Shops that load lathes and grinders by robot need a sealed, self-centring, three-jaw pneumatic gripper. The workpieces are rings and flanges, nearly always held by the bore, among coolant and grit and in any attitude. A part must stay held if the air fails, however long it stays off. The user supplies the fingers, valve and position switches.

We plan 800 a year at a works cost of €550 or less. We make automation components, with general machining, sheet metal, plastics and rubber moulding in house. Foundries, forges, heat treaters, platers and spring makers are within reach.

| Need | Target or limit |
|---|---|
| Jaw travel | 10 mm each, together |
| Opening force | 582 N per jaw at 6 bar, air alone |
| Payload, bore grip | 8.5 kg at 6 bar; friction 0.1, safety 2, held 35 mm above the jaws' axes |
| After air loss | 5 kg stays held by its bore |
| Static load per jaw | 2,300 N along the gripper's axis; 45 N m tilting, 70 N m rolling, 50 N m turning sideways |
| Time | opens in 60 ms, closes in 220 ms |
| Play at the jaw | 0.05 mm |
| Envelope | 120 mm high, 155 mm across with jaws open |
| Mass | 3.5 kg |
| Supply | air, 4 to 8 bar |
| Environment | IP65, 5 to 60 °C |
| Life | 10 million cycles |
| Wrist | three M6 from above or M8 from below on a 94 mm circle; two 5 mm dowels on it, opposite each other |
| Air connections | two G1/8; M5 for sealing air |
| Fingers | two M6, 15 mm apart, with 9 mm centring sleeves |
| Switches | T-slot, 5.5 mm neck, 7 mm foot |

The designer's answer:

**1. Size the thrust for a bore grip**

Bore gripping makes opening the working stroke, so opening gets the full piston area. A 67 mm bore gives 0.6 × 3,526 = 2,115 N at 6 bar. The 14 mm rod leaves 2,023 N for closing.

**2. Tie the jaws to one piston**

Three small cylinders would need a separate linkage to centre the work. One piston driving three slopes centres it directly.

The slopes stand 35° from the centre line, so 10 mm of jaw travel takes 10 / tan 35° = 14.3 mm of piston travel. Before friction, each jaw gets 2,115 × 1.43 / 3 = 1,008 N. With friction of 0.1 and a 35 mm finger, I estimate 667 N at mid-stroke and 599 N near closed.

- A 50 mm bore gives 561 N before friction, already too little.
- A 63 mm bore leaves an estimated 530 N near closed, 9% less than the 582 N asked.
- A 45° slope gives 705 N before friction, which leaves too little after it.
- A 25° slope needs 21.4 mm of travel. That adds about 7 mm to both the cylinder and the wedge space, and takes the 106 mm body just past the 120 mm limit.

**3. Hold the part without air**

A check valve holds only as long as every seal does, so a spring backs up opening. Opening is upward, so the spring stands under the piston, nested in the piston's skirt and the base cover.

It has 5.3 mm wire, 50 mm outside diameter and four working coils, which gives about 22.5 N/mm. Preloaded by 22.7 mm, it pushes with 510 N open and 830 N closed. At 4 bar the closing thrust is 1,349 N, so about 515 N remains. The wire is shot peened for the 10 million cycles.

**4. Guide square jaws in closed windows**

A round jaw seals easily but needs a key against 70 N m of roll. A dovetail resists roll, but its sharp corners are hard to seal. A rounded square does both jobs.

Each jaw is 51 mm long. Its 33 mm guide runs on four flats about 18 mm wide, with 0.03 mm of play. The windows run inward until they meet, which gives the longest guide that this diameter allows. Hardened jaws slide on the hard-anodised housing. Bronze liners would add parts and fitting work in every window, so the cost aim rules them out.

**5. Drive both ways with hooks**

Each arm of the wedge ends in a T-hook running in a slanted slot in its jaw. The outer face opens the jaw and two inner faces close it. At 8 bar a hook pulls with at most 2,697 / 3 / sin 35° = 1,570 N. The contact is two strips 2.35 mm wide and about 14 mm long, so the pressure is about 24 MPa, and three times that if one jaw takes all the thrust. Case-hardened steel suits both.

Before the work centres itself, one jaw may take all the thrust. At 8 bar with the spring that is 3,653 / tan 35° = 5,220 N sideways. The 14 mm rod therefore runs in a bronze bush 15 mm long. Near open the side force is 4,760 N, but the arms' overhang raises it at the bush to about 7,760 N or 52 MPa, still to be tested.

The wedge goes in from above. Inserting it from below would need a 54 mm hole in the wall over the cylinder, and a separate sealed plate to close it. From above, the wall stays solid and three slots in the windows' roof admit the arms. That roof is only 3 mm thick, so the top cap screws down onto it and backs it.

**6. Seal within 3 mm**

With the jaws closed, the finger face stands 3 mm outside the housing flat. A bellows with 10 mm of travel cannot fold into that. A moulded wiper can: it stands 1.3 mm proud and has a sealing lip and a scraping lip. A sintered vent lets the wedge chamber breathe, and an M5 port admits sealing air.

**7. Put the air ways in the body**

Drillings lead from both ports to the cylinder and also open at the base for supply without hoses. The narrowest is 2.5 mm, on the opening side. A magnet ring in the piston serves the switches in any orientation. There is no wiring inside; switch cables leave their slots at the base.

**8. Choose processes for 800 a year**

The housing is wrought aluminium 6061-T6; steel would weigh nearly three times as much and break the mass limit. A die casting would need a tool, and its bore, windows and threads would still be machined. Bar stock wins on cost.

**Making**

- Housing: turned, milled with all windows in one clamping, deep drilled and deep tapped, hard anodised.
- Jaws and wedge, 16MnCr5: machined, case hardened, ground, each hook paired with its jaw to 0.010 mm of play; the rod is hard chromed.
- Piston and base cover, 6061-T6: turned and anodised, with cover holes drilled.
- Rod bush, phosphor bronze, and top cap, stainless steel 303: turned.
- Wipers, nitrile: moulded and deflashed.
- Spring: coiled, stress relieved, ground, peened, set and phosphated.
- Bought: O-rings, guide band, magnet strip, bonded washer, screws, plugs, sealing rings and vent.

**Assembly and service**

1. Seal in the four flush plugs; press in the rod bush with its seal.
2. Slide in the greased jaws, each in the window of its paired hook, to 7 mm beyond open.
3. Lower the wedge; its hooks enter the slots and draw the jaws in.
4. Screw in the cap, which backs the wedge while the piston is pushed onto the rod.
5. Tighten the piston screw on its bonded washer.
6. Fit the spring and cover. Between the bore and the cover's rim there is no room for M4, so six M3 screws hold it. Threaded to the head, they engage 25.2 mm, more than the 22.7 mm preload, so they draw the cover down and later release it safely.
7. Snap in the wipers over the jaw noses; fit the vent and sealing-air plug.
8. Test leakage, travel, force and play.

Wipers change from outside once the fingers are off.

**Check against the brief**

The gripper may hold parts by the bore only, until there is a version with a closing spring. The model doesn't have that yet.

- Jaw travel: met, 10 mm.
- Opening force, air alone: not shown yet. Near closed, where a 63 mm bore would give 530 N, this one gives 530 × (67 / 63)² = 599 N; at mid-stroke it gives about 667 N. The spring raises the closed value to about 835 N in use. Air alone is only 3% over, on an estimated friction, so the force near closed is to be measured, as are the bush load and times, which rise with the bore. If the force falls short, the bore must grow.
- Payload in a bore: met by estimate. 3 × 835 × 0.1 / 2 = 125 N, or 12.8 kg against 8.5 kg, at the weaker end.
- After air loss: to be tested. Near open I expect about 5.3 kg, with no safety factor. That is only 6% above the 5 kg asked, so the hold must be proved near open, with the weakest spring that its tolerance allows, before release.
- Static loads: to be tested. Tilting should press the guides with 50 to 65 MPa. The 2,300 N at the finger face loads them more, with 2,300 × 0.0345 = 79 N m about the guide's middle; that pressure must be worked out before release.
- Times: to be tested; I expect 54 ms opening and 215 ms closing, which is close to the 220 ms allowed.
- Play: met at nominal sizes, missed within tolerance. Nominally it is 0.010 / cos 35° + 0.03 × tan 35° + 0.015 = 0.048 mm. Hooks with 0.015 mm of play would give 0.054 mm, which is why each is paired with its jaw. But one window flat 0.02 mm off its place, as allowed, makes it 0.062 mm. Each jaw must also be ground to its gauged window, which isn't specified yet.
- Envelope: met, 106 mm high of 120 mm and 137 mm across the open jaws of 155 mm.
- Mass: met by the sum of the pieces, about 3,050 g of 3,500 g, still to be weighed. The 2,848 g specified is too low and must be corrected.
- Supply: at 4 bar the thrust beats the spring; closing against friction is to be tested.
- IP65, temperature and life: to be tested.
- Wrist, air, finger and switch interfaces: met as drawn, with M6 or M8 and 5 mm dowels on 94 mm; G1/8 and M5; M6 at 15 mm with 9 mm sleeves; 5.5 mm necks and 7 mm feet. Switching near closed is to be tested, as three of the steel cover screws end between the magnet and the switch slots there. If they weaken the field too much, they must be of austenitic stainless steel.
- Cost: not costed; the sum against €550 is due before release. Bar stock, unlined windows and a single piston serve it.

The main open point is outside gripping. The spring works against it, and at 6 bar leaves about 5 kg of payload near closed. If the air fails, it drops the part, so the hold that the brief asks for is missed there. Outside gripping needs a version with the spring above the piston; its height is to be worked out. The buyer has yet to say whether bore gripping alone will do until then.

design.py (build123d, millimetres) builds the pieces and their assembly, and ends with product, the parts list, where each made piece names the folder of its shop programs. Its other words: bodies: what moves as one, the first standing still; joins: how the copies of a body hold; joints: a tree, each at 0 in the pose drawn; flexible: thin and springy; stops: copies that meet at the end of a range; loops: pins that close a linkage; springs: their two ends; order: each copy with the way it comes from, and how far; show: about six seconds of the product at work; stands: false if it is held, hung or bolted down; mounted: what a wall, door or bench holds; along: threaded on before the wire is fixed; in_place: wound, tied or threaded where it sits; carries: the load of its use; yearly: how many are made in a year; spec: the ratings, loads, sizes and flows of such a product; aside: pushed off its place meanwhile; drives: what moves each axis; tools: tool points with their payload; tolerances: datums, sizes and fits that matter, by piece.

FILE: design.py
"""Sealed three-jaw pneumatic gripper, size 67, with a spring that backs up opening."""

from math import cos, pi, radians, sin, tan

from build123d import *


# Housing, outside. Bearings are measured round the centre line, heights from the mounting face.
BODY_D, BODY_H, EDGE = 117, 106, 0.4
JAW_BEARINGS = (270, 30, 150)
PORT_BEARING, PURGE_BEARING = 330, 210
SCALLOP_BEARINGS = (PORT_BEARING, 90, PURGE_BEARING)
JAW_FLAT, PORT_FLAT = 54, 55.3
SCALLOP_R, SCALLOP_NEAR, SCALLOP_FLOOR, SCALLOP_FILLET = 60, 35.5, 70.5, 1

# Mounting face: M6 screws from above (ISO 4762) or M8 from below, on a circle of 94
MOUNT_R, MOUNT_SINK_D = 47, 11
MOUNT_SINK, MOUNT_THREAD = 8, 16
DOWEL_BEARINGS, DOWEL_D, DOWEL_PILOT, DOWEL_DEPTH = (60, 240), 5, 4.8, 8  # H7 for ISO 2338 pins

# T-slots for proximity switches, and M3 threads for their brackets
SLOT_W, SLOT_DEPTH, SLOT_END = 7, 12, 59
SLOT_MOUTH, SLOT_NECK_W, SLOT_FOOT = 5.5, 5.5, 3.5
BRACKET_PITCH, BRACKET_Z = 14.5, 47
BRACKET_THREAD = 6

# Metric threads: pitch and tap drill
PITCH = {3: 0.5, 4: 0.7, 5: 0.8, 6: 1, 8: 1.25}
CORE = {3: 2.5, 4: 3.3, 5: 4.2, 6: 5, 8: 6.8}
RUN_OUT, DRILL_POINT = 2, 140  # pitches of plain hole under a thread; carbide drills

# Air: G1/8 working ports to ISO 228, M5 ports to ISO 16030 for sealing air and vent
PORT_D, PORT_PITCH, PORT_CORE = 9.728, 0.907, 8.8
PORT_X, PORT_Z = 12.5, 11.5
PORT_THREAD, PORT_DEPTH = 8, 10.5
LOW_PLUG, HIGH_PLUG = (-8.7, 3.5), (PORT_X, 55.5)
PLUG_L, PLUG_THREAD, PLUG_SUNK = 5, 6.4, 0.1
RISER_OUT, CROSS_D, CROSS_L = 44, 3, 26  # upright drillings from the base through the ports, cross drilling to the upper chamber
FEED_D, FEED_L, FEED_PIVOT = 2.5, 25, 2.3  # slanted drilling from the lower plug through the left port's upright one to the lower chamber
FEED_RISE, FEED_SKEW = 16, 11  # degrees
VENT_SINK_D, VENT_SINK, VENT_AF, VENT_HEAD, VENT_FILTER_D = 12.5, 3, 7, 2.5, 6
VENT_SHANK, VENT_BORE, VENT_FILTER_T, VENT_THREAD = 5, 2.5, 1.5, 6
SEALING_RING = (5.2, 7.8, 1)  # under the vent and under the sealing air plug
BLANK_HEAD_D, BLANK_HEAD, BLANK_SHANK = 8, 1.8, 5  # the sealing air plug

# Cylinder, and the chamber in which the three windows meet
BORE, BORE_TOP = 67, 58
MOUTH_D, MOUTH_END = 68.4, 13  # wider than the free piston seal until past the feed drilling
CHAMBER_D, CHAMBER_FLOOR = 29, 67
ARM_SLOT_END, ARM_SLOT_R, ARM_LEAD_END = 28, 3.2, 24  # the wedge's arms go in through three slots in the windows' roof
LEAD_IN, CHAMFER = 0.8, 0.5
ROD_RAMP_ANGLE, BORE_RAMP_ANGLE, BORE_RAMP = 20, 30, 0.8  # lead-ins, each wider than the free seal that passes it

# Rod bush: it takes the side load when one jaw meets the work first, holds the rod seal and is the piston's upper stop
ROD_BORE, BUSH_SEAT, BUSH_PRESS, BUSH_D, BUSH_FLANGE = 14, 20, 0.03, 24, 6
ROD_SEAL_Z, ROD_GROOVE_D, ROD_GROOVE_W, ROD_CORD = 54.5, 17.3, 2.65, 2
BUSH_H = CHAMBER_FLOOR - BORE_TOP

# Jaws. Sizes of running faces hold after coating; each jaw is paired with its hook, which keeps the backlash under 0.05
PLAY, HOOK_PLAY = 0.015, 0.01  # between ground or reamed faces: the rod in its bush, and a hook in its own jaw
GUIDE_PLAY, WINDOW_BAND = 0.03, 0.02  # a jaw in its milled window, and how far a flat of the window may lie off its place
JAW_Z, JAW_OPEN, JAW_STROKE = 82, 67, 10
WINDOW, JAW_R = 29, 10
JAW_L, WINDOW_END, WINDOW_R, WINDOW_LEAD_R = 51, 7, 5.3, 6.5
NOSE_L, NOSE_CLEAR, NOSE_BLEND = 18, 0.1, 2  # the nose touches only the wiper
GUIDE_R, GUIDE_STOCK = 6.5, 0.1  # behind it four wide flats are ground; the corners stand clear and hold grease
BEVEL_GAP, TOP_LEAD, BOTTOM_LEAD = 1, 2, 1  # the inner ends are bevelled on both sides, so that they close up at the centre
FINGER_PITCH, SLEEVE_D, SLEEVE_DEPTH = 15, 9, 2.1  # H7 for centring sleeves of 9 mm
FINGER_THREAD, FINGER_SINK_D = 13, 6.6
GUIDE = WINDOW - GUIDE_PLAY

# Wipers: the wall is measured outward from the window, the lips inward from the jaw's nose
WIPER_WALL, WIPER_PROUD, WIPER_ROUND, SEAT_LEAD = 2, 1.3, 1.1, 0.3
WIPER_SEAT, HEEL_OUT, HEEL_W, HEEL_PLAY = 4, 0.8, 1.6, 0.1
LIP_IN, LIP_BACK, LIP_LAND, LIP_RAMP = 0.4, 1.3, 0.3, 0.9  # sealing lip, squeezed 16% between the jaw's nose and the seat
SCRAPER_IN, LIP_RELIEF = 0.15, 0.7  # scraping lip; the relief lets both lips flex and the heel fold in over the jaw

# Wedge drive: T-hooks on the wedge run in T-slots between the cheeks of the jaws
WEDGE_ANGLE = 35
STROKE = JAW_STROKE / tan(radians(WEDGE_ANGLE))
WEDGE_D, WEDGE_H, WEDGE_Z, WEDGE_FILLET, TIP_R = 54, 14, 82.5, 5.5, 1.5
HOOK_R, HOOK_W, HOOK_T, HOOK_NECK, HOOK_GROOVE = 25, 12, 5, 5.5, 4.5
# The side play and the hook's chamfers clear the fillet that a grinding wheel leaves; the T-slot cutters have square corners
T_SLOT_W, T_SLOT_NECK, LIP_T = 12.5, 6.5, 4
LIP_END, LIP_END_R = 14.5, 3  # down the slope: the lips end blunt, above the window's floor
ROD_D, ROD_RELIEF_W, ROD_RELIEF_D, ROD_THREAD, ROD_RAMP = ROD_BORE - PLAY, 2, 13.4, 11.5, 1.2

# Piston, from its crown
CROWN_Z, PISTON_D, PISTON_H, CROWN_T = 57, 66.7, 22.5, 3
RIM_D, RIM_H = 62, 3  # the step lets the closing air in
WELL_D, ROD_SEAT, SCREW_HOLE, HUB_D, HUB_SHOULDER_D = 26, 12, 6.4, 30, 36
PISTON_SEAL_AT, PISTON_GROOVE_D, PISTON_GROOVE_W, PISTON_CORD = 6.5, 61.9, 3.6, 3
MAGNET_AT, MAGNET_GROOVE_D, MAGNET_GROOVE_W, MAGNET_W, MAGNET_T, MAGNET_GAP = 12.4, 60, 5.2, 5, 3, 0.5  # a ring needs no clocking: over 5 mT in each switch slot, less what the steel cover screws draw off near closed
BAND_AT, BAND_GROOVE_D, BAND_GROOVE_W, BAND_W, BAND_T, BAND_GAP = 18.6, 63.85, 4.1, 3.9, 1.55, 2
BONDED_SEAL, PISTON_SCREW_L = (6.7, 11, 1), 16
WELL = CROWN_Z - BORE_TOP + BUSH_FLANGE
ROD_L = WEDGE_Z - CROWN_Z + WELL + ROD_SEAT

# Base cover, from the face that it seats on
RECESS_D, RECESS = 82, 5
FLANGE_D, FLANGE_T, SPIGOT_D, SPIGOT_H = 81.8, 4.8, MOUTH_D - 0.1, 3.4  # the spigot ends below the feed drilling
COVER_SEAL_AT, COVER_GROOVE_D, COVER_GROOVE_W, COVER_CORD = 1.7, 66, 2, 1.5
SLEEVE_OD, SLEEVE_HOLE_D, SLEEVE_HOLE_AT, COVER_FLOOR = 59, 5, 9, 3
COVER_BEARINGS = SCALLOP_BEARINGS + JAW_BEARINGS
COVER_SCREW_R, COVER_HOLE, COVER_SINK_D = 36.9, 3.4, 6.76
COVER_SCREW_L, COVER_THREAD = 30, 26.5  # threaded to the head, the screws catch before the spring is touched and let it right down again
COVER_HEAD_D = 6.72  # ISO 10642
SLEEVE_H = CROWN_Z - PISTON_H - STROKE - RECESS  # the piston lands on it with the jaws closed

# Opening spring: 510 N open, 830 N closed. Two seats centre its end coils, and the working coils stand free in wider pockets
SPRING_D, SPRING_WIRE, SPRING_COILS, SPRING_FREE = 50, 5.3, 4, 73.5
SPRING_SEAT_D, SPRING_SEAT, SPRING_POCKET = 51, 5, 53
SPRING_Z = RECESS - FLANGE_T + COVER_FLOOR
SPRING_L = CROWN_Z - CROWN_T - SPRING_Z

# Top cap, from its upper face. It screws down onto the windows' roof and backs it; the seal's groove is the thread's relief too
CAP_SEAT_D, CAP_D, SPANNER_PITCH, SPANNER_D = 60, 59.8, 42, 4.5
SPANNER_BEARING = PORT_BEARING + 90
CAP_HEAD, CAP_SEAT, CAP_H, SPANNER_DEPTH = 0.8, 0.9, 6.5, 4
CAP_NECK_D, CAP_RAMP = 58.3, 0.4  # the neck keeps the seal below the bore's lead-in
CAP_GROOVE_D, CAP_GROOVE_W, CAP_SEAL_BORE, CAP_CORD = 56.8, 1.3, 58.4, 1
CAP_THREAD_D, CAP_PITCH, CAP_CORE, CAP_PILOT_D, CAP_PILOT = 58, 0.75, 57.2, 57, 1.2  # the pilot starts the fine thread square
CAP_THREAD_AT = CAP_HEAD + CAP_RAMP + CAP_GROOVE_W
CAP_SEAL_AT = CAP_THREAD_AT - CAP_GROOVE_W / 2
ROOF_Z = BODY_H - CAP_H

UP = (Align.CENTER, Align.CENTER, Align.MIN)
DOWN = (Align.CENTER, Align.CENTER, Align.MAX)
ROD_SLOPE, BORE_SLOPE = tan(radians(ROD_RAMP_ANGLE)), tan(radians(BORE_RAMP_ANGLE))
BORE_START = MOUTH_END + (MOUTH_D - BORE) / 2 / ROD_SLOPE


def outward(bearing):
    return Vector(cos(radians(bearing)), sin(radians(bearing)), 0)


def side(bearing, out, across=0, z=0):
    """An upright plane that looks outward along the bearing, with x to the right and y up."""
    along = outward(bearing + 90)
    return Plane(outward(bearing) * out + along * across + Vector(0, 0, z), x_dir=along, z_dir=outward(bearing))


def base(bearing, out, across=0):
    """A place on the mounting face, looking down."""
    return Plane(side(bearing, out, across).origin, x_dir=outward(bearing), z_dir=(0, 0, -1))


def hook_plane(x, z):
    """The slanted plane through (x, 0, z) on which a hook pulls its jaw: y runs up the slope."""
    return Plane((x, 0, z), x_dir=(0, 1, 0), z_dir=(cos(radians(WEDGE_ANGLE)), 0, sin(radians(WEDGE_ANGLE))))


JAW_HOOK = hook_plane(HOOK_R - JAW_OPEN, WEDGE_Z - JAW_Z)
WEDGE_HOOK = hook_plane(HOOK_R, 0)
BEVELS = [Plane((JAW_STROKE - JAW_OPEN, 0, 0), z_dir=outward(s * 30)).offset(BEVEL_GAP) for s in (1, -1)]
FEED = Plane(side(PORT_BEARING, PORT_FLAT - FEED_PIVOT, *LOW_PLUG).location * Rot(FEED_RISE, FEED_SKEW, 0))
PORTS = [side(PORT_BEARING, PORT_FLAT, x, PORT_Z) for x in (-PORT_X, PORT_X)]
PLUGS = [side(PORT_BEARING, PORT_FLAT, *at) for at in (LOW_PLUG, HIGH_PLUG)]
BASE_PORTS = [base(PORT_BEARING, RISER_OUT, x) for x in (-PORT_X, PORT_X)]
RISER_DEPTHS = (PORT_Z, HIGH_PLUG[1] + CROSS_D / 2 + CHAMFER)
VENT_WALL = SCALLOP_NEAR - VENT_SINK - CHAMBER_D / 2
VENT, PURGE = [side(b, SCALLOP_NEAR - VENT_SINK, 0, JAW_Z) for b in (PORT_BEARING, PURGE_BEARING)]


def point_length(d):
    return d / 2 / tan(radians(DRILL_POINT / 2))


def drilled(d, depth):
    """A blind hole with its drill point, at the current places."""
    Cylinder(d / 2, depth, align=DOWN, mode=Mode.SUBTRACT)
    with Locations((0, 0, -depth)):
        Cone(0, d / 2, point_length(d), align=DOWN, mode=Mode.SUBTRACT)


def tapped(m, thread, depth=None):
    """A metric thread in its drilled hole, at the current places."""
    Cylinder(m / 2, thread, align=DOWN, mode=Mode.SUBTRACT)
    drilled(CORE[m], depth or thread + RUN_OUT * PITCH[m])


def half_section(points):
    """A turned outline of (diameter, z), ready to revolve about z."""
    with BuildSketch(Plane.XZ) as section:
        with BuildLine():
            Polyline([(d / 2, z) for d, z in points], close=True)
        make_face()
    return section.sketch


def groove(d, root_d, middle, width):
    """The corners of a groove in a turned outline that runs upward."""
    return [(d, middle - width / 2), (root_d, middle - width / 2), (root_d, middle + width / 2), (d, middle + width / 2)]


def window(plane, grow=0, corner=JAW_R):
    """The window's rounded square on a plane, larger all round by grow."""
    with BuildSketch(plane) as outline:
        RectangleRounded(WINDOW + 2 * grow, WINDOW + 2 * grow, corner + grow)
    return outline.sketch


def arm_slot(plane, end, grow=0):
    """A slot for an arm of the wedge, from the plane's origin along its x, larger all round by grow."""
    with BuildSketch(plane) as outline:
        with Locations((end / 2, 0)):
            RectangleRounded(end + 2 * grow, T_SLOT_W + 2 * grow, ARM_SLOT_R + grow)
    return outline.sketch


def make_housing():
    with BuildPart() as scallop:
        Cylinder(SCALLOP_R, BODY_H, align=UP)
        fillet(scallop.edges().group_by(Axis.Z)[0], SCALLOP_FILLET)

    with BuildPart() as housing:
        # Round body with three jaw flats, the port flat and three scallops
        Cylinder(BODY_D / 2, BODY_H, align=UP)
        for bearing in JAW_BEARINGS:
            split(bisect_by=side(bearing, JAW_FLAT), keep=Keep.BOTTOM)
        split(bisect_by=side(PORT_BEARING, PORT_FLAT), keep=Keep.BOTTOM)
        chamfer(housing.edges().group_by(Axis.Z)[0], EDGE)
        with Locations(*[side(b, SCALLOP_NEAR + SCALLOP_R, 0, SCALLOP_FLOOR).origin for b in SCALLOP_BEARINGS]):
            add(scallop.part, mode=Mode.SUBTRACT)
        chamfer(housing.edges().group_by(Axis.Z)[-1], EDGE)

        # Cover recess, stepped cylinder, seat of the rod bush, chamber and cap seat
        head_z, thread_z = BODY_H - CAP_SEAT, BODY_H - CAP_THREAD_AT
        revolve(half_section([
            (0, 0), (RECESS_D + 2 * CHAMFER, 0), (RECESS_D, CHAMFER), (RECESS_D, RECESS),
            (MOUTH_D + 2 * BORE_RAMP * BORE_SLOPE, RECESS), (MOUTH_D, RECESS + BORE_RAMP), (MOUTH_D, MOUTH_END), (BORE, BORE_START), (BORE, BORE_TOP),
            (BUSH_SEAT + 2 * CHAMFER, BORE_TOP), (BUSH_SEAT, BORE_TOP + CHAMFER), (BUSH_SEAT, CHAMBER_FLOOR), (CHAMBER_D, CHAMBER_FLOOR),
            (CHAMBER_D, ROOF_Z), (CAP_CORE, ROOF_Z), (CAP_CORE, ROOF_Z + CAP_PILOT), (CAP_THREAD_D, ROOF_Z + CAP_PILOT), (CAP_THREAD_D, thread_z),
            (CAP_SEAL_BORE, thread_z), (CAP_SEAL_BORE, head_z - CAP_RAMP), (CAP_SEAL_BORE + 2 * CAP_RAMP * BORE_SLOPE, head_z),
            (CAP_SEAT_D, head_z), (CAP_SEAT_D, BODY_H), (0, BODY_H)]), Axis.Z, mode=Mode.SUBTRACT)

        for bearing in JAW_BEARINGS:
            # Jaw window, wiper seat, their lead-ins and the groove for the wiper's heel
            flat = side(bearing, JAW_FLAT, 0, JAW_Z)
            extrude(window(flat, 0, WINDOW_R), amount=WINDOW_END - JAW_FLAT, mode=Mode.SUBTRACT)
            extrude(window(flat, WIPER_WALL), amount=-WIPER_SEAT, mode=Mode.SUBTRACT)
            extrude(window(flat, WIPER_WALL + SEAT_LEAD), amount=-SEAT_LEAD, taper=45, mode=Mode.SUBTRACT)
            extrude(window(flat.offset(-WIPER_SEAT), EDGE, WINDOW_LEAD_R), amount=-EDGE, taper=45, mode=Mode.SUBTRACT)
            extrude(window(flat.offset(-WIPER_SEAT), WIPER_WALL + HEEL_OUT), amount=HEEL_W, mode=Mode.SUBTRACT)
            # Slot in the window's roof with its lead-in
            roof = Plane((0, 0, ROOF_Z), x_dir=outward(bearing))
            extrude(arm_slot(roof, ARM_SLOT_END), amount=JAW_Z - ROOF_Z, mode=Mode.SUBTRACT)
            extrude(arm_slot(roof, ARM_LEAD_END, EDGE), amount=-EDGE, taper=45, mode=Mode.SUBTRACT)
            # Switch slot: mouth, neck and foot
            for below, depth, width in ((0, SLOT_MOUTH, SLOT_W), (0, SLOT_DEPTH, SLOT_NECK_W), (SLOT_DEPTH - SLOT_FOOT, SLOT_FOOT, SLOT_W)):
                with BuildSketch(side(bearing, JAW_FLAT - below)):
                    SlotCenterToCenter(2 * SLOT_END, width, rotation=90)
                extrude(amount=-depth, mode=Mode.SUBTRACT)
        with Locations(*[side(b, JAW_FLAT, s * BRACKET_PITCH / 2, BRACKET_Z) for b in JAW_BEARINGS for s in (-1, 1)]):
            tapped(3, BRACKET_THREAD)

        # Mounting holes, dowel holes and the threads for the base cover
        with Locations(*[side(b, MOUNT_R, 0, SCALLOP_FLOOR).origin for b in SCALLOP_BEARINGS]):
            CounterBoreHole(CORE[8] / 2, MOUNT_SINK_D / 2, MOUNT_SINK, SCALLOP_FLOOR)
        with Locations(*[base(b, MOUNT_R) for b in SCALLOP_BEARINGS]):
            tapped(8, MOUNT_THREAD)
        with Locations(*[base(b, MOUNT_R) for b in DOWEL_BEARINGS]):
            Cylinder(DOWEL_D / 2, DOWEL_DEPTH, align=DOWN, mode=Mode.SUBTRACT)
            drilled(DOWEL_PILOT, DOWEL_DEPTH + 1)
        with Locations(*[base(b, COVER_SCREW_R).offset(-RECESS) for b in COVER_BEARINGS]):
            tapped(3, COVER_THREAD)

        # Working ports: the left one opens the jaws, the right one closes them
        with Locations(*PORTS):
            Cylinder(PORT_D / 2, PORT_THREAD, align=DOWN, mode=Mode.SUBTRACT)
            drilled(PORT_CORE, PORT_DEPTH)
        for place, depth in zip(BASE_PORTS, RISER_DEPTHS):
            with Locations(place):
                tapped(5, PLUG_THREAD, depth)
        with Locations(*PLUGS):
            tapped(5, PLUG_THREAD)
        with Locations(FEED):
            drilled(FEED_D, FEED_L)
        with Locations(PLUGS[1]):
            drilled(CROSS_D, CROSS_L)

        # Vent and sealing air port, into the wedge chamber
        with Locations(VENT, PURGE):
            Cylinder(VENT_SINK_D / 2, 2 * VENT_SINK, align=UP, mode=Mode.SUBTRACT)
            tapped(5, VENT_THREAD, VENT_WALL)
    return housing.part


def make_jaw():
    """Its origin is the middle of the finger face; it opens along x."""
    with BuildPart() as jaw:
        # The nose, blended into the shoulder of the guide
        extrude(window(Plane.YZ.offset(-NOSE_L), WINDOW / 2), amount=NOSE_L - JAW_L)
        extrude(window(Plane.YZ, -NOSE_CLEAR), amount=-NOSE_L)
        shoulder = jaw.faces().filter_by(Axis.X).sort_by(Axis.X)[1]
        fillet(shoulder.inner_wires()[0].edges(), NOSE_BLEND)
        chamfer(jaw.edges().group_by(Axis.X)[-1], CHAMFER)
        # The guide: rounded corners, four flats, and lead-ins at the inner end
        extrude(window(Plane.YZ, GUIDE_STOCK, GUIDE_R - GUIDE_STOCK), amount=-JAW_L, mode=Mode.INTERSECT)
        with BuildSketch(Plane.XZ) as flank:
            Rectangle(JAW_L, GUIDE, align=(Align.MAX, Align.CENTER))
            chamfer(flank.vertices().group_by(Axis.X)[0].sort_by(Axis.Y)[-1], TOP_LEAD)
            chamfer(flank.vertices().group_by(Axis.X)[0].sort_by(Axis.Y)[0], BOTTOM_LEAD)
        extrude(amount=GUIDE / 2, both=True, mode=Mode.INTERSECT)
        for bevel in BEVELS:
            split(bisect_by=bevel, keep=Keep.TOP)
        # Slanted T-slot between the cheeks: room for the arm, head, neck and the blunt ends of the lips
        with Locations(JAW_HOOK.offset(-LIP_T)):
            Box(T_SLOT_W, 2 * JAW_L, WINDOW, align=DOWN, mode=Mode.SUBTRACT)
        with Locations(JAW_HOOK):
            Box(T_SLOT_W, 2 * JAW_L, HOOK_T, align=UP, mode=Mode.SUBTRACT)
            Box(T_SLOT_NECK, 2 * JAW_L, LIP_T, align=DOWN, mode=Mode.SUBTRACT)
        with BuildSketch(JAW_HOOK):
            with Locations((0, -LIP_END)):
                RectangleRounded(T_SLOT_W, WINDOW, LIP_END_R, align=(Align.CENTER, Align.MAX))
        extrude(amount=-LIP_T, mode=Mode.SUBTRACT)
        # Finger threads with seats for centring sleeves
        with Locations(*[side(0, 0, 0, s * FINGER_PITCH / 2) for s in (-1, 1)]):
            Cylinder(SLEEVE_D / 2, SLEEVE_DEPTH, align=DOWN, mode=Mode.SUBTRACT)
            tapped(6, FINGER_THREAD)
            with Locations((0, 0, -SLEEVE_DEPTH)):
                Cone(0, FINGER_SINK_D / 2, FINGER_SINK_D / 2, align=DOWN, mode=Mode.SUBTRACT)
    return jaw.part


def make_wedge():
    """Three hooked arms on the piston rod; its origin is on the arms' underside, the first arm along x"""
    with BuildPart() as cutter:
        # All that lies round a hook, seen along its slope; the hook's four edges are chamfered
        with BuildSketch(Plane(WEDGE_HOOK.origin, x_dir=WEDGE_HOOK.x_dir, z_dir=-WEDGE_HOOK.y_dir)):
            with Locations((0, -HOOK_GROOVE)):
                Rectangle(2 * HOOK_W, WEDGE_D / 2, align=(Align.CENTER, Align.MIN))
                Rectangle(HOOK_NECK, HOOK_GROOVE + HOOK_T / 2, align=(Align.CENTER, Align.MIN), mode=Mode.SUBTRACT)
            half_w, half_t = HOOK_W / 2 - EDGE, (HOOK_T - HOOK_PLAY) / 2
            with Locations((0, HOOK_T / 2)):
                Polygon((half_w, -half_t), (half_w + half_t, 0), (half_w, half_t), (-half_w, half_t), (-half_w - half_t, 0), (-half_w, -half_t), mode=Mode.SUBTRACT)
        extrude(amount=WEDGE_D / 2, both=True)

    with BuildPart() as wedge:
        with BuildSketch() as arms:
            with PolarLocations(WEDGE_D / 2, 3):
                Rectangle(WEDGE_D, HOOK_W)
            fillet(arms.vertices().sort_by_distance((0, 0, 0))[:3], WEDGE_FILLET)
            Circle(WEDGE_D / 2, mode=Mode.INTERSECT)
            fillet([v for v in arms.vertices() if Vector(v).length > WEDGE_D / 4 and abs(v.Y) > 1], TIP_R)
        extrude(amount=WEDGE_H)
        # The lead-in at the foot of the hooks, then the hooks
        revolve(half_section([(WEDGE_D - 2 * LEAD_IN, 0), (WEDGE_D + 2 * LEAD_IN, 0), (WEDGE_D + 2 * LEAD_IN, 2 * LEAD_IN)]), Axis.Z, mode=Mode.SUBTRACT)
        with PolarLocations(0, 3):
            add(cutter.part, mode=Mode.SUBTRACT)
        # Rod with a grinding relief and a lead-in for its seal; its thread ends below the seal's track
        revolve(half_section([
            (0, -ROD_L), (ROD_D - 2 * ROD_RAMP * ROD_SLOPE, -ROD_L), (ROD_D, ROD_RAMP - ROD_L),
            (ROD_D, -ROD_RELIEF_W), (ROD_RELIEF_D, -ROD_RELIEF_W), (ROD_RELIEF_D, 0), (0, 0)]), Axis.Z)
        with Locations(base(0, 0).offset(ROD_L)):
            tapped(6, ROD_THREAD)
    return wedge.part


def make_rod_bush():
    """Its origin is on the shoulder that lies under the dividing wall"""
    with BuildPart() as bush:
        seat = BUSH_SEAT + BUSH_PRESS
        revolve(half_section([
            (ROD_BORE + EDGE, -BUSH_FLANGE), (ROD_BORE, EDGE / 2 - BUSH_FLANGE), *groove(ROD_BORE, ROD_GROOVE_D, ROD_SEAL_Z - BORE_TOP, ROD_GROOVE_W),
            (ROD_BORE, BUSH_H - CHAMFER), (ROD_BORE + 2 * CHAMFER, BUSH_H), (seat - 2 * LEAD_IN * ROD_SLOPE, BUSH_H), (seat, BUSH_H - LEAD_IN),
            (seat, 0), (BUSH_D, 0), (BUSH_D, EDGE - BUSH_FLANGE), (BUSH_D - 2 * EDGE, -BUSH_FLANGE)]), Axis.Z)
    return bush.part


def make_piston():
    """Its origin is on the crown"""
    with BuildPart() as piston:
        seat_mouth = -CROWN_T - SPRING_SEAT
        revolve(half_section([
            (SCREW_HOLE, -PISTON_H), (HUB_D, -PISTON_H), (HUB_D, seat_mouth), (HUB_SHOULDER_D, seat_mouth), (HUB_SHOULDER_D, -CROWN_T),
            (SPRING_SEAT_D, -CROWN_T), (SPRING_SEAT_D, seat_mouth + EDGE), (SPRING_SEAT_D + 2 * EDGE, seat_mouth), (SPRING_POCKET, seat_mouth),
            (SPRING_POCKET, EDGE - PISTON_H), (SPRING_POCKET + 2 * EDGE, -PISTON_H), (PISTON_D - 2 * EDGE, -PISTON_H), (PISTON_D, EDGE - PISTON_H),
            *groove(PISTON_D, BAND_GROOVE_D, -BAND_AT, BAND_GROOVE_W),
            *groove(PISTON_D, MAGNET_GROOVE_D, -MAGNET_AT, MAGNET_GROOVE_W),
            *groove(PISTON_D, PISTON_GROOVE_D, -PISTON_SEAL_AT, PISTON_GROOVE_W),
            (PISTON_D, -RIM_H - LEAD_IN), (PISTON_D - 2 * LEAD_IN, -RIM_H), (RIM_D, -RIM_H), (RIM_D, -CHAMFER), (RIM_D - 2 * CHAMFER, 0),
            (WELL_D + 2 * CHAMFER, 0), (WELL_D, -CHAMFER), (WELL_D, -WELL), (ROD_BORE + 2 * EDGE, -WELL), (ROD_BORE, -WELL - EDGE),
            (ROD_BORE, -WELL - ROD_SEAT), (SCREW_HOLE, -WELL - ROD_SEAT)]), Axis.Z)
    return piston.part


def make_base_cover():
    """A cup for the spring, whose rim is the piston's lower stop; its origin is on the seating face"""
    with BuildPart() as cover:
        floor = COVER_FLOOR - FLANGE_T
        revolve(half_section([
            (0, -FLANGE_T), (FLANGE_D - 2 * EDGE, -FLANGE_T), (FLANGE_D, EDGE - FLANGE_T), (FLANGE_D, -LEAD_IN), (FLANGE_D - 2 * LEAD_IN, 0),
            (SPIGOT_D, 0), *groove(SPIGOT_D, COVER_GROOVE_D, COVER_SEAL_AT, COVER_GROOVE_W),
            (SPIGOT_D, SPIGOT_H - EDGE), (SPIGOT_D - 2 * EDGE, SPIGOT_H), (SLEEVE_OD, SPIGOT_H),
            (SLEEVE_OD, SLEEVE_H - CHAMFER), (SLEEVE_OD - 2 * CHAMFER, SLEEVE_H),
            (SPRING_POCKET + 2 * CHAMFER, SLEEVE_H), (SPRING_POCKET, SLEEVE_H - CHAMFER), (SPRING_POCKET, floor + SPRING_SEAT),
            (SPRING_SEAT_D + 2 * EDGE, floor + SPRING_SEAT), (SPRING_SEAT_D, floor + SPRING_SEAT - EDGE), (SPRING_SEAT_D, floor), (0, floor)]), Axis.Z)
        with Locations(*[base(60 * k, COVER_SCREW_R).offset(FLANGE_T) for k in range(6)]):
            CounterSinkHole(COVER_HOLE / 2, COVER_SINK_D / 2, FLANGE_T, 90)
        with Locations(*[side(120 * k, SLEEVE_OD / 2, 0, SLEEVE_HOLE_AT) for k in range(3)]):
            Hole(SLEEVE_HOLE_D / 2, SLEEVE_OD - SPRING_POCKET)
    return cover.part


def make_top_cap():
    """Its origin is on the upper face."""
    with BuildPart() as cap:
        revolve(half_section([
            (0, -CAP_H), (CAP_PILOT_D - EDGE, -CAP_H), (CAP_PILOT_D, EDGE / 2 - CAP_H), (CAP_PILOT_D, CAP_PILOT - CAP_H),
            (CAP_THREAD_D, CAP_PILOT + EDGE / 2 - CAP_H), (CAP_THREAD_D, -CAP_THREAD_AT),
            *groove(CAP_NECK_D, CAP_GROOVE_D, -CAP_SEAL_AT, CAP_GROOVE_W)[1:],
            (CAP_NECK_D, -CAP_HEAD), (CAP_D - EDGE, -CAP_HEAD), (CAP_D, EDGE / 2 - CAP_HEAD),
            (CAP_D, -EDGE / 2), (CAP_D - EDGE, 0), (0, 0)]), Axis.Z)
        with PolarLocations(SPANNER_PITCH / 2, 2):
            drilled(SPANNER_D, SPANNER_DEPTH)
    return cap.part


def make_wiper():
    """Drawn free, its two lips a little inside the jaw; its origin is in the plane of the jaw flat."""
    with BuildPart() as wiper:
        floor = Plane.XY.offset(-WIPER_SEAT)
        extrude(window(floor, WIPER_WALL + HEEL_OUT - HEEL_PLAY), amount=HEEL_W - HEEL_PLAY)
        chamfer(wiper.edges().group_by(Axis.Z)[0], EDGE)
        extrude(window(floor, WIPER_WALL), amount=WIPER_SEAT + WIPER_PROUD)
        fillet(wiper.edges().group_by(Axis.Z)[-1], WIPER_ROUND)
        inner, outer = -LIP_BACK - LIP_LAND, -LIP_BACK
        bore = [(-WIPER_SEAT, LIP_RELIEF), (inner - LIP_RAMP, LIP_RELIEF), (inner, -LIP_IN), (outer, -LIP_IN), (outer + LIP_RAMP, LIP_RELIEF),
                (WIPER_PROUD - LIP_LAND, -SCRAPER_IN), (WIPER_PROUD, -SCRAPER_IN)]
        loft([window(Plane.XY.offset(z), grow - NOSE_CLEAR) for z, grow in bore], ruled=True, mode=Mode.SUBTRACT)
    return wiper.part


def make_ring(bore, outside, height):
    with BuildPart() as ring:
        Cylinder(outside / 2, height, align=UP)
        Hole(bore / 2)
    return ring.part


def make_spring():
    return make_ring(SPRING_D - 2 * SPRING_WIRE, SPRING_D, SPRING_L)


def make_split_ring(bore, thickness, width, gap):
    """A length of strip round the piston, with a gap between its ends."""
    with BuildPart() as ring:
        Cylinder(bore / 2 + thickness, width)
        Hole(bore / 2)
        Box(BORE, gap, width, align=(Align.MIN, Align.CENTER, Align.CENTER), mode=Mode.SUBTRACT)
    return ring.part


def make_o_ring(bore, cord):
    with BuildPart() as ring:
        Torus((bore + cord) / 2, cord / 2)
    return ring.part


def make_screw(outline, key, top, socket):
    """A turned outline with a hexagon socket in its top."""
    with BuildPart() as screw:
        revolve(half_section(outline), Axis.Z)
        with BuildSketch(Plane.XY.offset(top)):
            RegularPolygon(key / 2, 6, major_radius=False)
        extrude(amount=-socket, mode=Mode.SUBTRACT)
    return screw.part


def make_plug():
    """ISO 4026 M5"""
    return make_screw([(0, -PLUG_L), (3.8, -PLUG_L), (5, 0.6 - PLUG_L), (5, -0.3), (4.4, 0), (0, 0)], 2.5, 0, 2)


def make_piston_screw():
    """ISO 4762 M6"""
    return make_screw([(0, -PISTON_SCREW_L), (4.8, -PISTON_SCREW_L), (6, 0.6 - PISTON_SCREW_L), (6, 0), (10, 0), (10, 5.4), (9, 6), (0, 6)], 5, 6, 3.3)


def make_cover_screw():
    """ISO 10642 M3"""
    return make_screw([(0, -COVER_SCREW_L), (2.4, -COVER_SCREW_L), (3, 0.3 - COVER_SCREW_L), (3, 1.5 - COVER_HEAD_D / 2), (COVER_HEAD_D, 0), (0, 0)], 2, 0, 1.3)


def make_blanking_plug():
    """M5 with a flat head, which seats on a sealing ring; its origin is under the head"""
    return make_screw([(0, -BLANK_SHANK), (3.8, -BLANK_SHANK), (5, 0.6 - BLANK_SHANK), (5, 0), (BLANK_HEAD_D, 0),
                       (BLANK_HEAD_D, BLANK_HEAD - EDGE), (BLANK_HEAD_D - 2 * EDGE, BLANK_HEAD), (0, BLANK_HEAD)], 2.5, BLANK_HEAD, 2.5)


def make_vent():
    """Flat M5 silencer; its origin is under the hexagon."""
    with BuildPart() as vent:
        with BuildSketch():
            RegularPolygon(VENT_AF / 2, 6, major_radius=False)
        extrude(amount=VENT_HEAD)
        chamfer(vent.edges().group_by(Axis.Z)[-1], EDGE / 2)
        Cylinder(5 / 2, VENT_SHANK, align=DOWN)
        with Locations((0, 0, VENT_HEAD)):
            CounterBoreHole(VENT_BORE / 2, VENT_FILTER_D / 2, VENT_FILTER_T)
    return vent.part


def make_vent_filter():
    with BuildPart() as disc:
        Cylinder(VENT_FILTER_D / 2, VENT_FILTER_T - 0.2, align=UP)
    return disc.part

if __name__ == "__main__":
    jaw, wiper, cover_screw, plug, sealing_ring = make_jaw(), make_wiper(), make_cover_screw(), make_plug(), make_ring(*SEALING_RING)
    under_hub = Pos(0, 0, CROWN_Z - PISTON_H) * Rot(180, 0, 0)
    vent_seat = VENT.offset(SEALING_RING[2]).location
    assembly = Compound(children=[
        Location() * make_housing(),  # Housing-1
        *[Rot(0, 0, b) * Pos(JAW_OPEN, 0, JAW_Z) * jaw for b in JAW_BEARINGS],  # Jaw
        *[side(b, JAW_FLAT, 0, JAW_Z).location * wiper for b in JAW_BEARINGS],  # Wiper
        Rot(0, 0, JAW_BEARINGS[0]) * Pos(0, 0, WEDGE_Z) * make_wedge(),  # Wedge-1
        Pos(0, 0, BORE_TOP) * make_rod_bush(),  # Rod bush-1
        Pos(0, 0, CROWN_Z) * make_piston(),  # Piston-1
        Pos(0, 0, CROWN_Z - MAGNET_AT) * make_split_ring(MAGNET_GROOVE_D, MAGNET_T, MAGNET_W, MAGNET_GAP),  # Magnet-1
        under_hub * make_ring(*BONDED_SEAL),  # Bonded seal-1
        under_hub * Pos(0, 0, BONDED_SEAL[2]) * make_piston_screw(),  # Piston screw-1
        Pos(0, 0, CROWN_Z - PISTON_SEAL_AT) * make_o_ring(61, PISTON_CORD),  # Piston seal-1
        Pos(0, 0, CROWN_Z - BAND_AT) * make_split_ring(BAND_GROOVE_D, BAND_T, BAND_W, BAND_GAP),  # Guide band-1
        Pos(0, 0, ROD_SEAL_Z) * make_o_ring(14, ROD_CORD),  # Rod seal-1
        Pos(0, 0, SPRING_Z) * make_spring(),  # Spring-1
        Rot(0, 0, PORT_BEARING) * Pos(0, 0, RECESS) * make_base_cover(),  # Base cover-1
        Pos(0, 0, RECESS + COVER_SEAL_AT) * make_o_ring(65, COVER_CORD),  # Cover seal-1
        *[base(b, COVER_SCREW_R).offset(FLANGE_T - RECESS - (COVER_SINK_D - COVER_HEAD_D) / 2).location * cover_screw for b in COVER_BEARINGS],  # Cover screw
        Rot(0, 0, SPANNER_BEARING) * Pos(0, 0, BODY_H) * make_top_cap(),  # Top cap-1
        Pos(0, 0, BODY_H - CAP_SEAL_AT) * make_o_ring(56.5, CAP_CORD),  # Cap seal-1
        *[p.offset(-PLUG_SUNK).location * plug for p in PLUGS],  # Drilling plug
        *[p.offset(-PLUG_SUNK).location * plug for p in BASE_PORTS],  # Base port plug
        *[p.location * sealing_ring for p in (VENT, PURGE)],  # Vent washer
        PURGE.offset(SEALING_RING[2]).location * make_blanking_plug(),  # Sealing air plug-1
        vent_seat * make_vent(),  # Vent-1
        vent_seat * Pos(0, 0, VENT_HEAD - VENT_FILTER_T) * make_vent_filter(),  # Vent filter-1
    ])

JAWS = [(f"jaw {k + 1}", f"Jaw-{k + 1}", bearing) for k, bearing in enumerate(JAW_BEARINGS)]
PISTON_AREA, ROD_AREA = pi * BORE**2 / 4, pi * ROD_BORE**2 / 4
ABOVE, BELOW = [0, 0, 1], [0, 0, -1]
JAWS_CLEAR = WEDGE_D / 2 + 1 + JAW_L - JAW_OPEN
SILENCER = "flat silencer M5, sintered disc"


def on_hook(bearing):
    """The middle of a hook, and the way up its slope."""
    hook = (Rot(0, 0, bearing) * Pos(0, 0, WEDGE_Z) * WEDGE_HOOK.offset(HOOK_T / 2).location)
    return hook.position, hook.y_axis.direction


def on_window(bearing):
    """A point on each of the four flats that guide a jaw."""
    half, out = WINDOW / 2, (JAW_FLAT + ARM_SLOT_END) / 2
    return [side(bearing, out, across, JAW_Z + up).origin for across, up in ((half, 0), (-half, 0), (0, half), (0, -half))]


def on_finger(out, up):
    """A point of the user's finger, from the middle of the first jaw's face."""
    return side(JAW_BEARINGS[0], JAW_OPEN + out, 0, JAW_Z + up).origin


product = {
    "name": "Sealed three-jaw pneumatic gripper, size 67",
    "yearly": 800,
    "pieces": {
        "Housing": {"folder": "housing", "material": "aluminium 6061-T6", "finish": "anodised aluminium",
                    "threads": [{"male": False, "d": CAP_THREAD_D, "pitch": CAP_PITCH, "from": [0, 0, BODY_H - CAP_THREAD_AT], "to": [0, 0, ROOF_Z + CAP_PILOT]}]},
        "Jaw": {"folder": "jaw", "material": "case-hardening steel 16MnCr5", "finish": "blackened steel"},
        "Wedge": {"folder": "wedge", "material": "case-hardening steel 16MnCr5", "finish": "steel"},
        "Rod bush": {"folder": "rod_bush", "material": "phosphor bronze", "finish": "bronze"},
        "Piston": {"folder": "piston", "material": "aluminium 6061-T6", "finish": "anodised aluminium"},
        "Base cover": {"folder": "base_cover", "material": "aluminium 6061-T6", "finish": "anodised aluminium"},
        "Top cap": {"folder": "top_cap", "material": "stainless steel 303", "finish": "stainless steel",
                    "threads": [{"male": True, "d": CAP_THREAD_D, "pitch": CAP_PITCH, "from": [0, 0, CAP_PILOT - CAP_H], "to": [0, 0, -CAP_THREAD_AT]}]},
        "Wiper": {"folder": "wiper", "material": "rubber NBR", "finish": "#8e8e8e rubber"},
        # Patented wire to EN 10270-1 DH, shot peened: it keeps the grip when the air fails, and must outlast the guides
        "Spring": {"folder": "spring", "material": "spring steel", "finish": "blackened steel"},
        "Piston screw": {"bought": f"ISO4762 M6x{PISTON_SCREW_L}"},
        "Bonded seal": {"bought": "bonded sealing washer M6, steel with NBR lip", "material": "steel", "finish": "zinc steel", "grams": 0.4},
        "Magnet": {"bought": f"magnet strip {MAGNET_W} x {MAGNET_T}, rubber-bonded NdFeB, cut to length", "material": "rubber NBR", "finish": "dark grey plastic", "grams": 15},
        "Piston seal": {"bought": "ORING 61x3", "material": "rubber NBR"},
        "Guide band": {"bought": f"guide strip 4 x {BAND_T}, filled PTFE, cut to length", "material": "PTFE", "finish": "brown plastic", "grams": 3, "flexible": True},
        "Rod seal": {"bought": "ORING 14x2", "material": "rubber NBR"},
        "Cover seal": {"bought": "ORING 65x1.5", "material": "rubber NBR"},
        "Cap seal": {"bought": "ORING 56.5x1", "material": "rubber NBR"},
        "Cover screw": {"bought": f"ISO10642 M3x{COVER_SCREW_L}"},
        "Drilling plug": {"bought": f"ISO4026 M5x{PLUG_L}", "finish": "stainless steel"},
        "Base port plug": {"bought": f"ISO4026 M5x{PLUG_L}", "finish": "stainless steel"},
        "Sealing air plug": {"bought": "blanking plug M5, flat head with hexagon socket", "material": "stainless steel", "finish": "stainless steel", "grams": 1.3,
                             "threads": [{"male": True, "d": 5, "pitch": PITCH[5], "from": [0, 0, 0], "to": [0, 0, -BLANK_SHANK]}]},
        "Vent washer": {"bought": "sealing ring for M5, 5.2 x 7.8 x 1", "material": "PA6", "finish": "grey plastic", "grams": 0.03},
        "Vent": {"bought": SILENCER, "material": "stainless steel", "finish": "stainless steel", "grams": 1,
                 "threads": [{"male": True, "d": 5, "pitch": PITCH[5], "from": [0, 0, 0], "to": [0, 0, -VENT_SHANK]}]},
        "Vent filter": {"bought": SILENCER, "material": "sintered stainless steel", "finish": "#858585 metal", "grams": 0.3},
    },
    "bodies": {
        "housing": ["Housing-1"],
        "piston": ["Piston-1", "Wedge-1", "Magnet-1", "Bonded seal-1", "Piston screw-1", "Piston seal-1", "Guide band-1"],
        **{name: [copy] for name, copy, _ in JAWS},
    },
    # Besides these, threadlocker holds the screws and the cap, and anaerobic sealant fills the threads of the flush plugs and the seat of the bush
    "joins": [
        ["Rod bush-1", "Housing-1", "press"],
        *[[f"Wiper-{k}", "Housing-1", "snap"] for k in (1, 2, 3)],
    ],
    "joints": [
        {"name": "piston", "type": "slide", "on": "housing", "moves": "piston", "at": [0, 0, BORE_TOP], "axis": ABOVE, "range": [-STROKE, 0]},
        *[{"name": name, "type": "slide", "on": "housing", "moves": name, "at": side(b, JAW_FLAT - WIPER_SEAT, 0, JAW_Z).origin, "axis": outward(b), "range": [-JAW_STROKE, 0]}
          for name, _, b in JAWS],
    ],
    "loops": [{"between": [name, "piston"], "type": "slot", "at": on_hook(b)[0], "along": on_hook(b)[1], "axis": outward(b + 90)} for name, _, b in JAWS],
    "stops": [
        {"joint": "piston", "at": 0, "between": ["Piston-1", "Rod bush-1"]},
        {"joint": "piston", "at": -STROKE, "between": ["Piston-1", "Base cover-1"]},
    ],
    "springs": [{"copy": "Spring-1", "from": ["housing", [0, 0, SPRING_Z]], "to": ["piston", [0, 0, SPRING_Z + SPRING_L]]}],
    # The force is the air's alone, closing, at 6 and at 8 bar; opening it is 5% more, and the spring adds to it or takes from it.
    # The speed is that of opening, in 54 ms; closing against the spring takes 215 ms
    "drives": [{"joint": "piston", "by": ["Housing-1", "Piston-1"], "rated": round(0.6 * (PISTON_AREA - ROD_AREA)), "peak": round(0.8 * (PISTON_AREA - ROD_AREA)), "speed": 265}],
    # The payload is an estimate for a grip 35 mm above the jaws' axes, at a friction of 0.1 and a safety of 2; if the air fails, the spring
    # keeps 5 kg gripped in a bore. The user's three fingers share it
    "tools": [{"on": "Jaw-1", "at": on_finger(0, 0), "payload_kg": 8.5}],
    # There are no electrics: the supply is air of 4 to 8 bar from an outside 5/2 valve, and the user's switches read the magnet.
    "order": [
        {"put": ["Housing-1"]},
        {"put": ["Drilling plug-1", "Drilling plug-2"], "from": outward(PORT_BEARING), "travel": 10},
        # The user takes these plugs out for a supply without hoses
        {"put": ["Base port plug-1", "Base port plug-2"], "from": BELOW, "travel": 10},
        {"group": "bush", "steps": [{"put": ["Rod bush-1"]}, {"put": ["Rod seal-1"], "from": BELOW, "travel": 10}]},
        {"put": ["@bush"], "from": BELOW, "travel": 70},
        *[{"put": [copy], "from": outward(b), "travel": JAW_L} for _, copy, b in JAWS],
        {"put": ["Wedge-1"], "from": ABOVE, "travel": BODY_H - WEDGE_Z + ROD_L, "aside": {copy: outward(b) * JAWS_CLEAR for _, copy, b in JAWS}},
        # The cap backs the wedge while the piston is pushed onto the rod
        {"group": "cap", "steps": [{"put": ["Top cap-1"]}, {"put": ["Cap seal-1"], "from": BELOW, "travel": 10}]},
        {"put": ["@cap"], "from": ABOVE, "travel": 12},
        {"group": "piston", "steps": [
            {"put": ["Piston-1"]},
            {"put": ["Magnet-1"], "in_place": "wound"},
            {"put": ["Guide band-1"], "in_place": "wound"},
            {"put": ["Piston seal-1"], "from": ABOVE, "travel": 12},
        ]},
        {"put": ["@piston"], "from": BELOW, "travel": 65},
        {"put": ["Bonded seal-1"], "from": BELOW, "travel": 40},
        {"put": ["Piston screw-1"], "from": BELOW, "travel": 55},
        # The six screws, turned by turns, draw the cover down on the spring
        {"put": ["Spring-1"], "from": BELOW, "travel": 60},
        {"group": "cover", "steps": [{"put": ["Base cover-1"]}, {"put": ["Cover seal-1"], "from": ABOVE, "travel": 30}]},
        {"put": ["@cover"], "from": BELOW, "travel": 35},
        {"put": [f"Cover screw-{k + 1}" for k in range(6)], "from": BELOW, "travel": 35},
        # The wipers go on after the jaws are in, over the smooth noses, and never meet a T-slot or a shoulder
        *[{"put": [f"Wiper-{k + 1}"], "from": outward(b), "travel": 20} for k, b in enumerate(JAW_BEARINGS)],
        {"put": ["Vent washer-1"], "from": outward(PORT_BEARING), "travel": 25},
        {"put": ["Vent-1", "Vent filter-1"], "from": outward(PORT_BEARING), "travel": 25},
        # The user takes this plug out for a sealing air fitting
        {"put": ["Vent washer-2"], "from": outward(PURGE_BEARING), "travel": 30},
        {"put": ["Sealing air plug-1"], "from": outward(PURGE_BEARING), "travel": 30},
    ],
    "show": [
        {"move": {"piston": -STROKE}, "seconds": 1.2},
        {"move": {"piston": -STROKE}, "seconds": 0.5},
        {"move": {"piston": 0}, "seconds": 0.6},
        {"move": {"piston": 0}, "seconds": 0.5},
        {"move": {"piston": -STROKE / 2}, "seconds": 0.7},
        {"move": {"piston": -STROKE / 2}, "seconds": 0.7},
        {"move": {"piston": -STROKE}, "seconds": 0.8},
        {"move": {"piston": 0}, "seconds": 1},
    ],
    # One finish pass and a spring pass cut all four flats of a window from one zero; each window is gauged after coating
    "tolerances": {"Housing": {"general": "ISO 2768-mK", "features": [{"at": at, "place": WINDOW_BAND} for b in JAW_BEARINGS for at in on_window(b)]}},
    "stands": False,
    "mounted": ["Housing-1"],
    "carries": [{"on": ["Jaw-1"], "newtons": 2300}],
    "spec": {
        "grams": 2848,
        "size": [None, None, BODY_H],
        "ip": 65,
        "mates": [["Housing-1", "G1/8"], ["Housing-1", "M5"], ["Housing-1", "PCD 94"], ["Jaw-1", "M6"]],
        "work": [{"drive": "piston", "by": "fluid", "out": "jaw 1", "travel": JAW_STROKE, "newtons": 582, "rated": round(0.6 * PISTON_AREA)}],
        "loads": [
            {"in": "Housing-1", "bar": 8},
            # The rated static moments, as forces on a finger 100 mm long: My 45 N m both ways, Mx 70 N m and Mz 50 N m
            *[{"on": "Jaw-1", "newtons": 450, "way": outward(JAW_BEARINGS[0]) * s, "at": on_finger(0, 100)} for s in (1, -1)],
            {"on": "Jaw-1", "newtons": 700, "way": outward(JAW_BEARINGS[0] + 90), "at": on_finger(0, 100)},
            {"on": "Jaw-1", "newtons": 500, "way": outward(JAW_BEARINGS[0] + 90), "at": on_finger(100, 0)},
        ],
        "flows": [
            {"of": "air", "bar": 8, "in": PORTS[0].offset(1 - PORT_THREAD).origin, "out": [0, 0, RECESS + SLEEVE_HOLE_AT], "bore": FEED_D},
            {"of": "air", "bar": 8, "in": PORTS[1].offset(1 - PORT_THREAD).origin, "out": [0, (BORE + RIM_D) / 4, CROWN_Z - RIM_H / 2], "bore": CROSS_D},
            {"of": "air", "bar": 0.5, "in": PURGE.offset(-2 * PLUG_L).origin, "out": VENT.offset(-2).origin, "bore": VENT_BORE},
        ],
    },
}
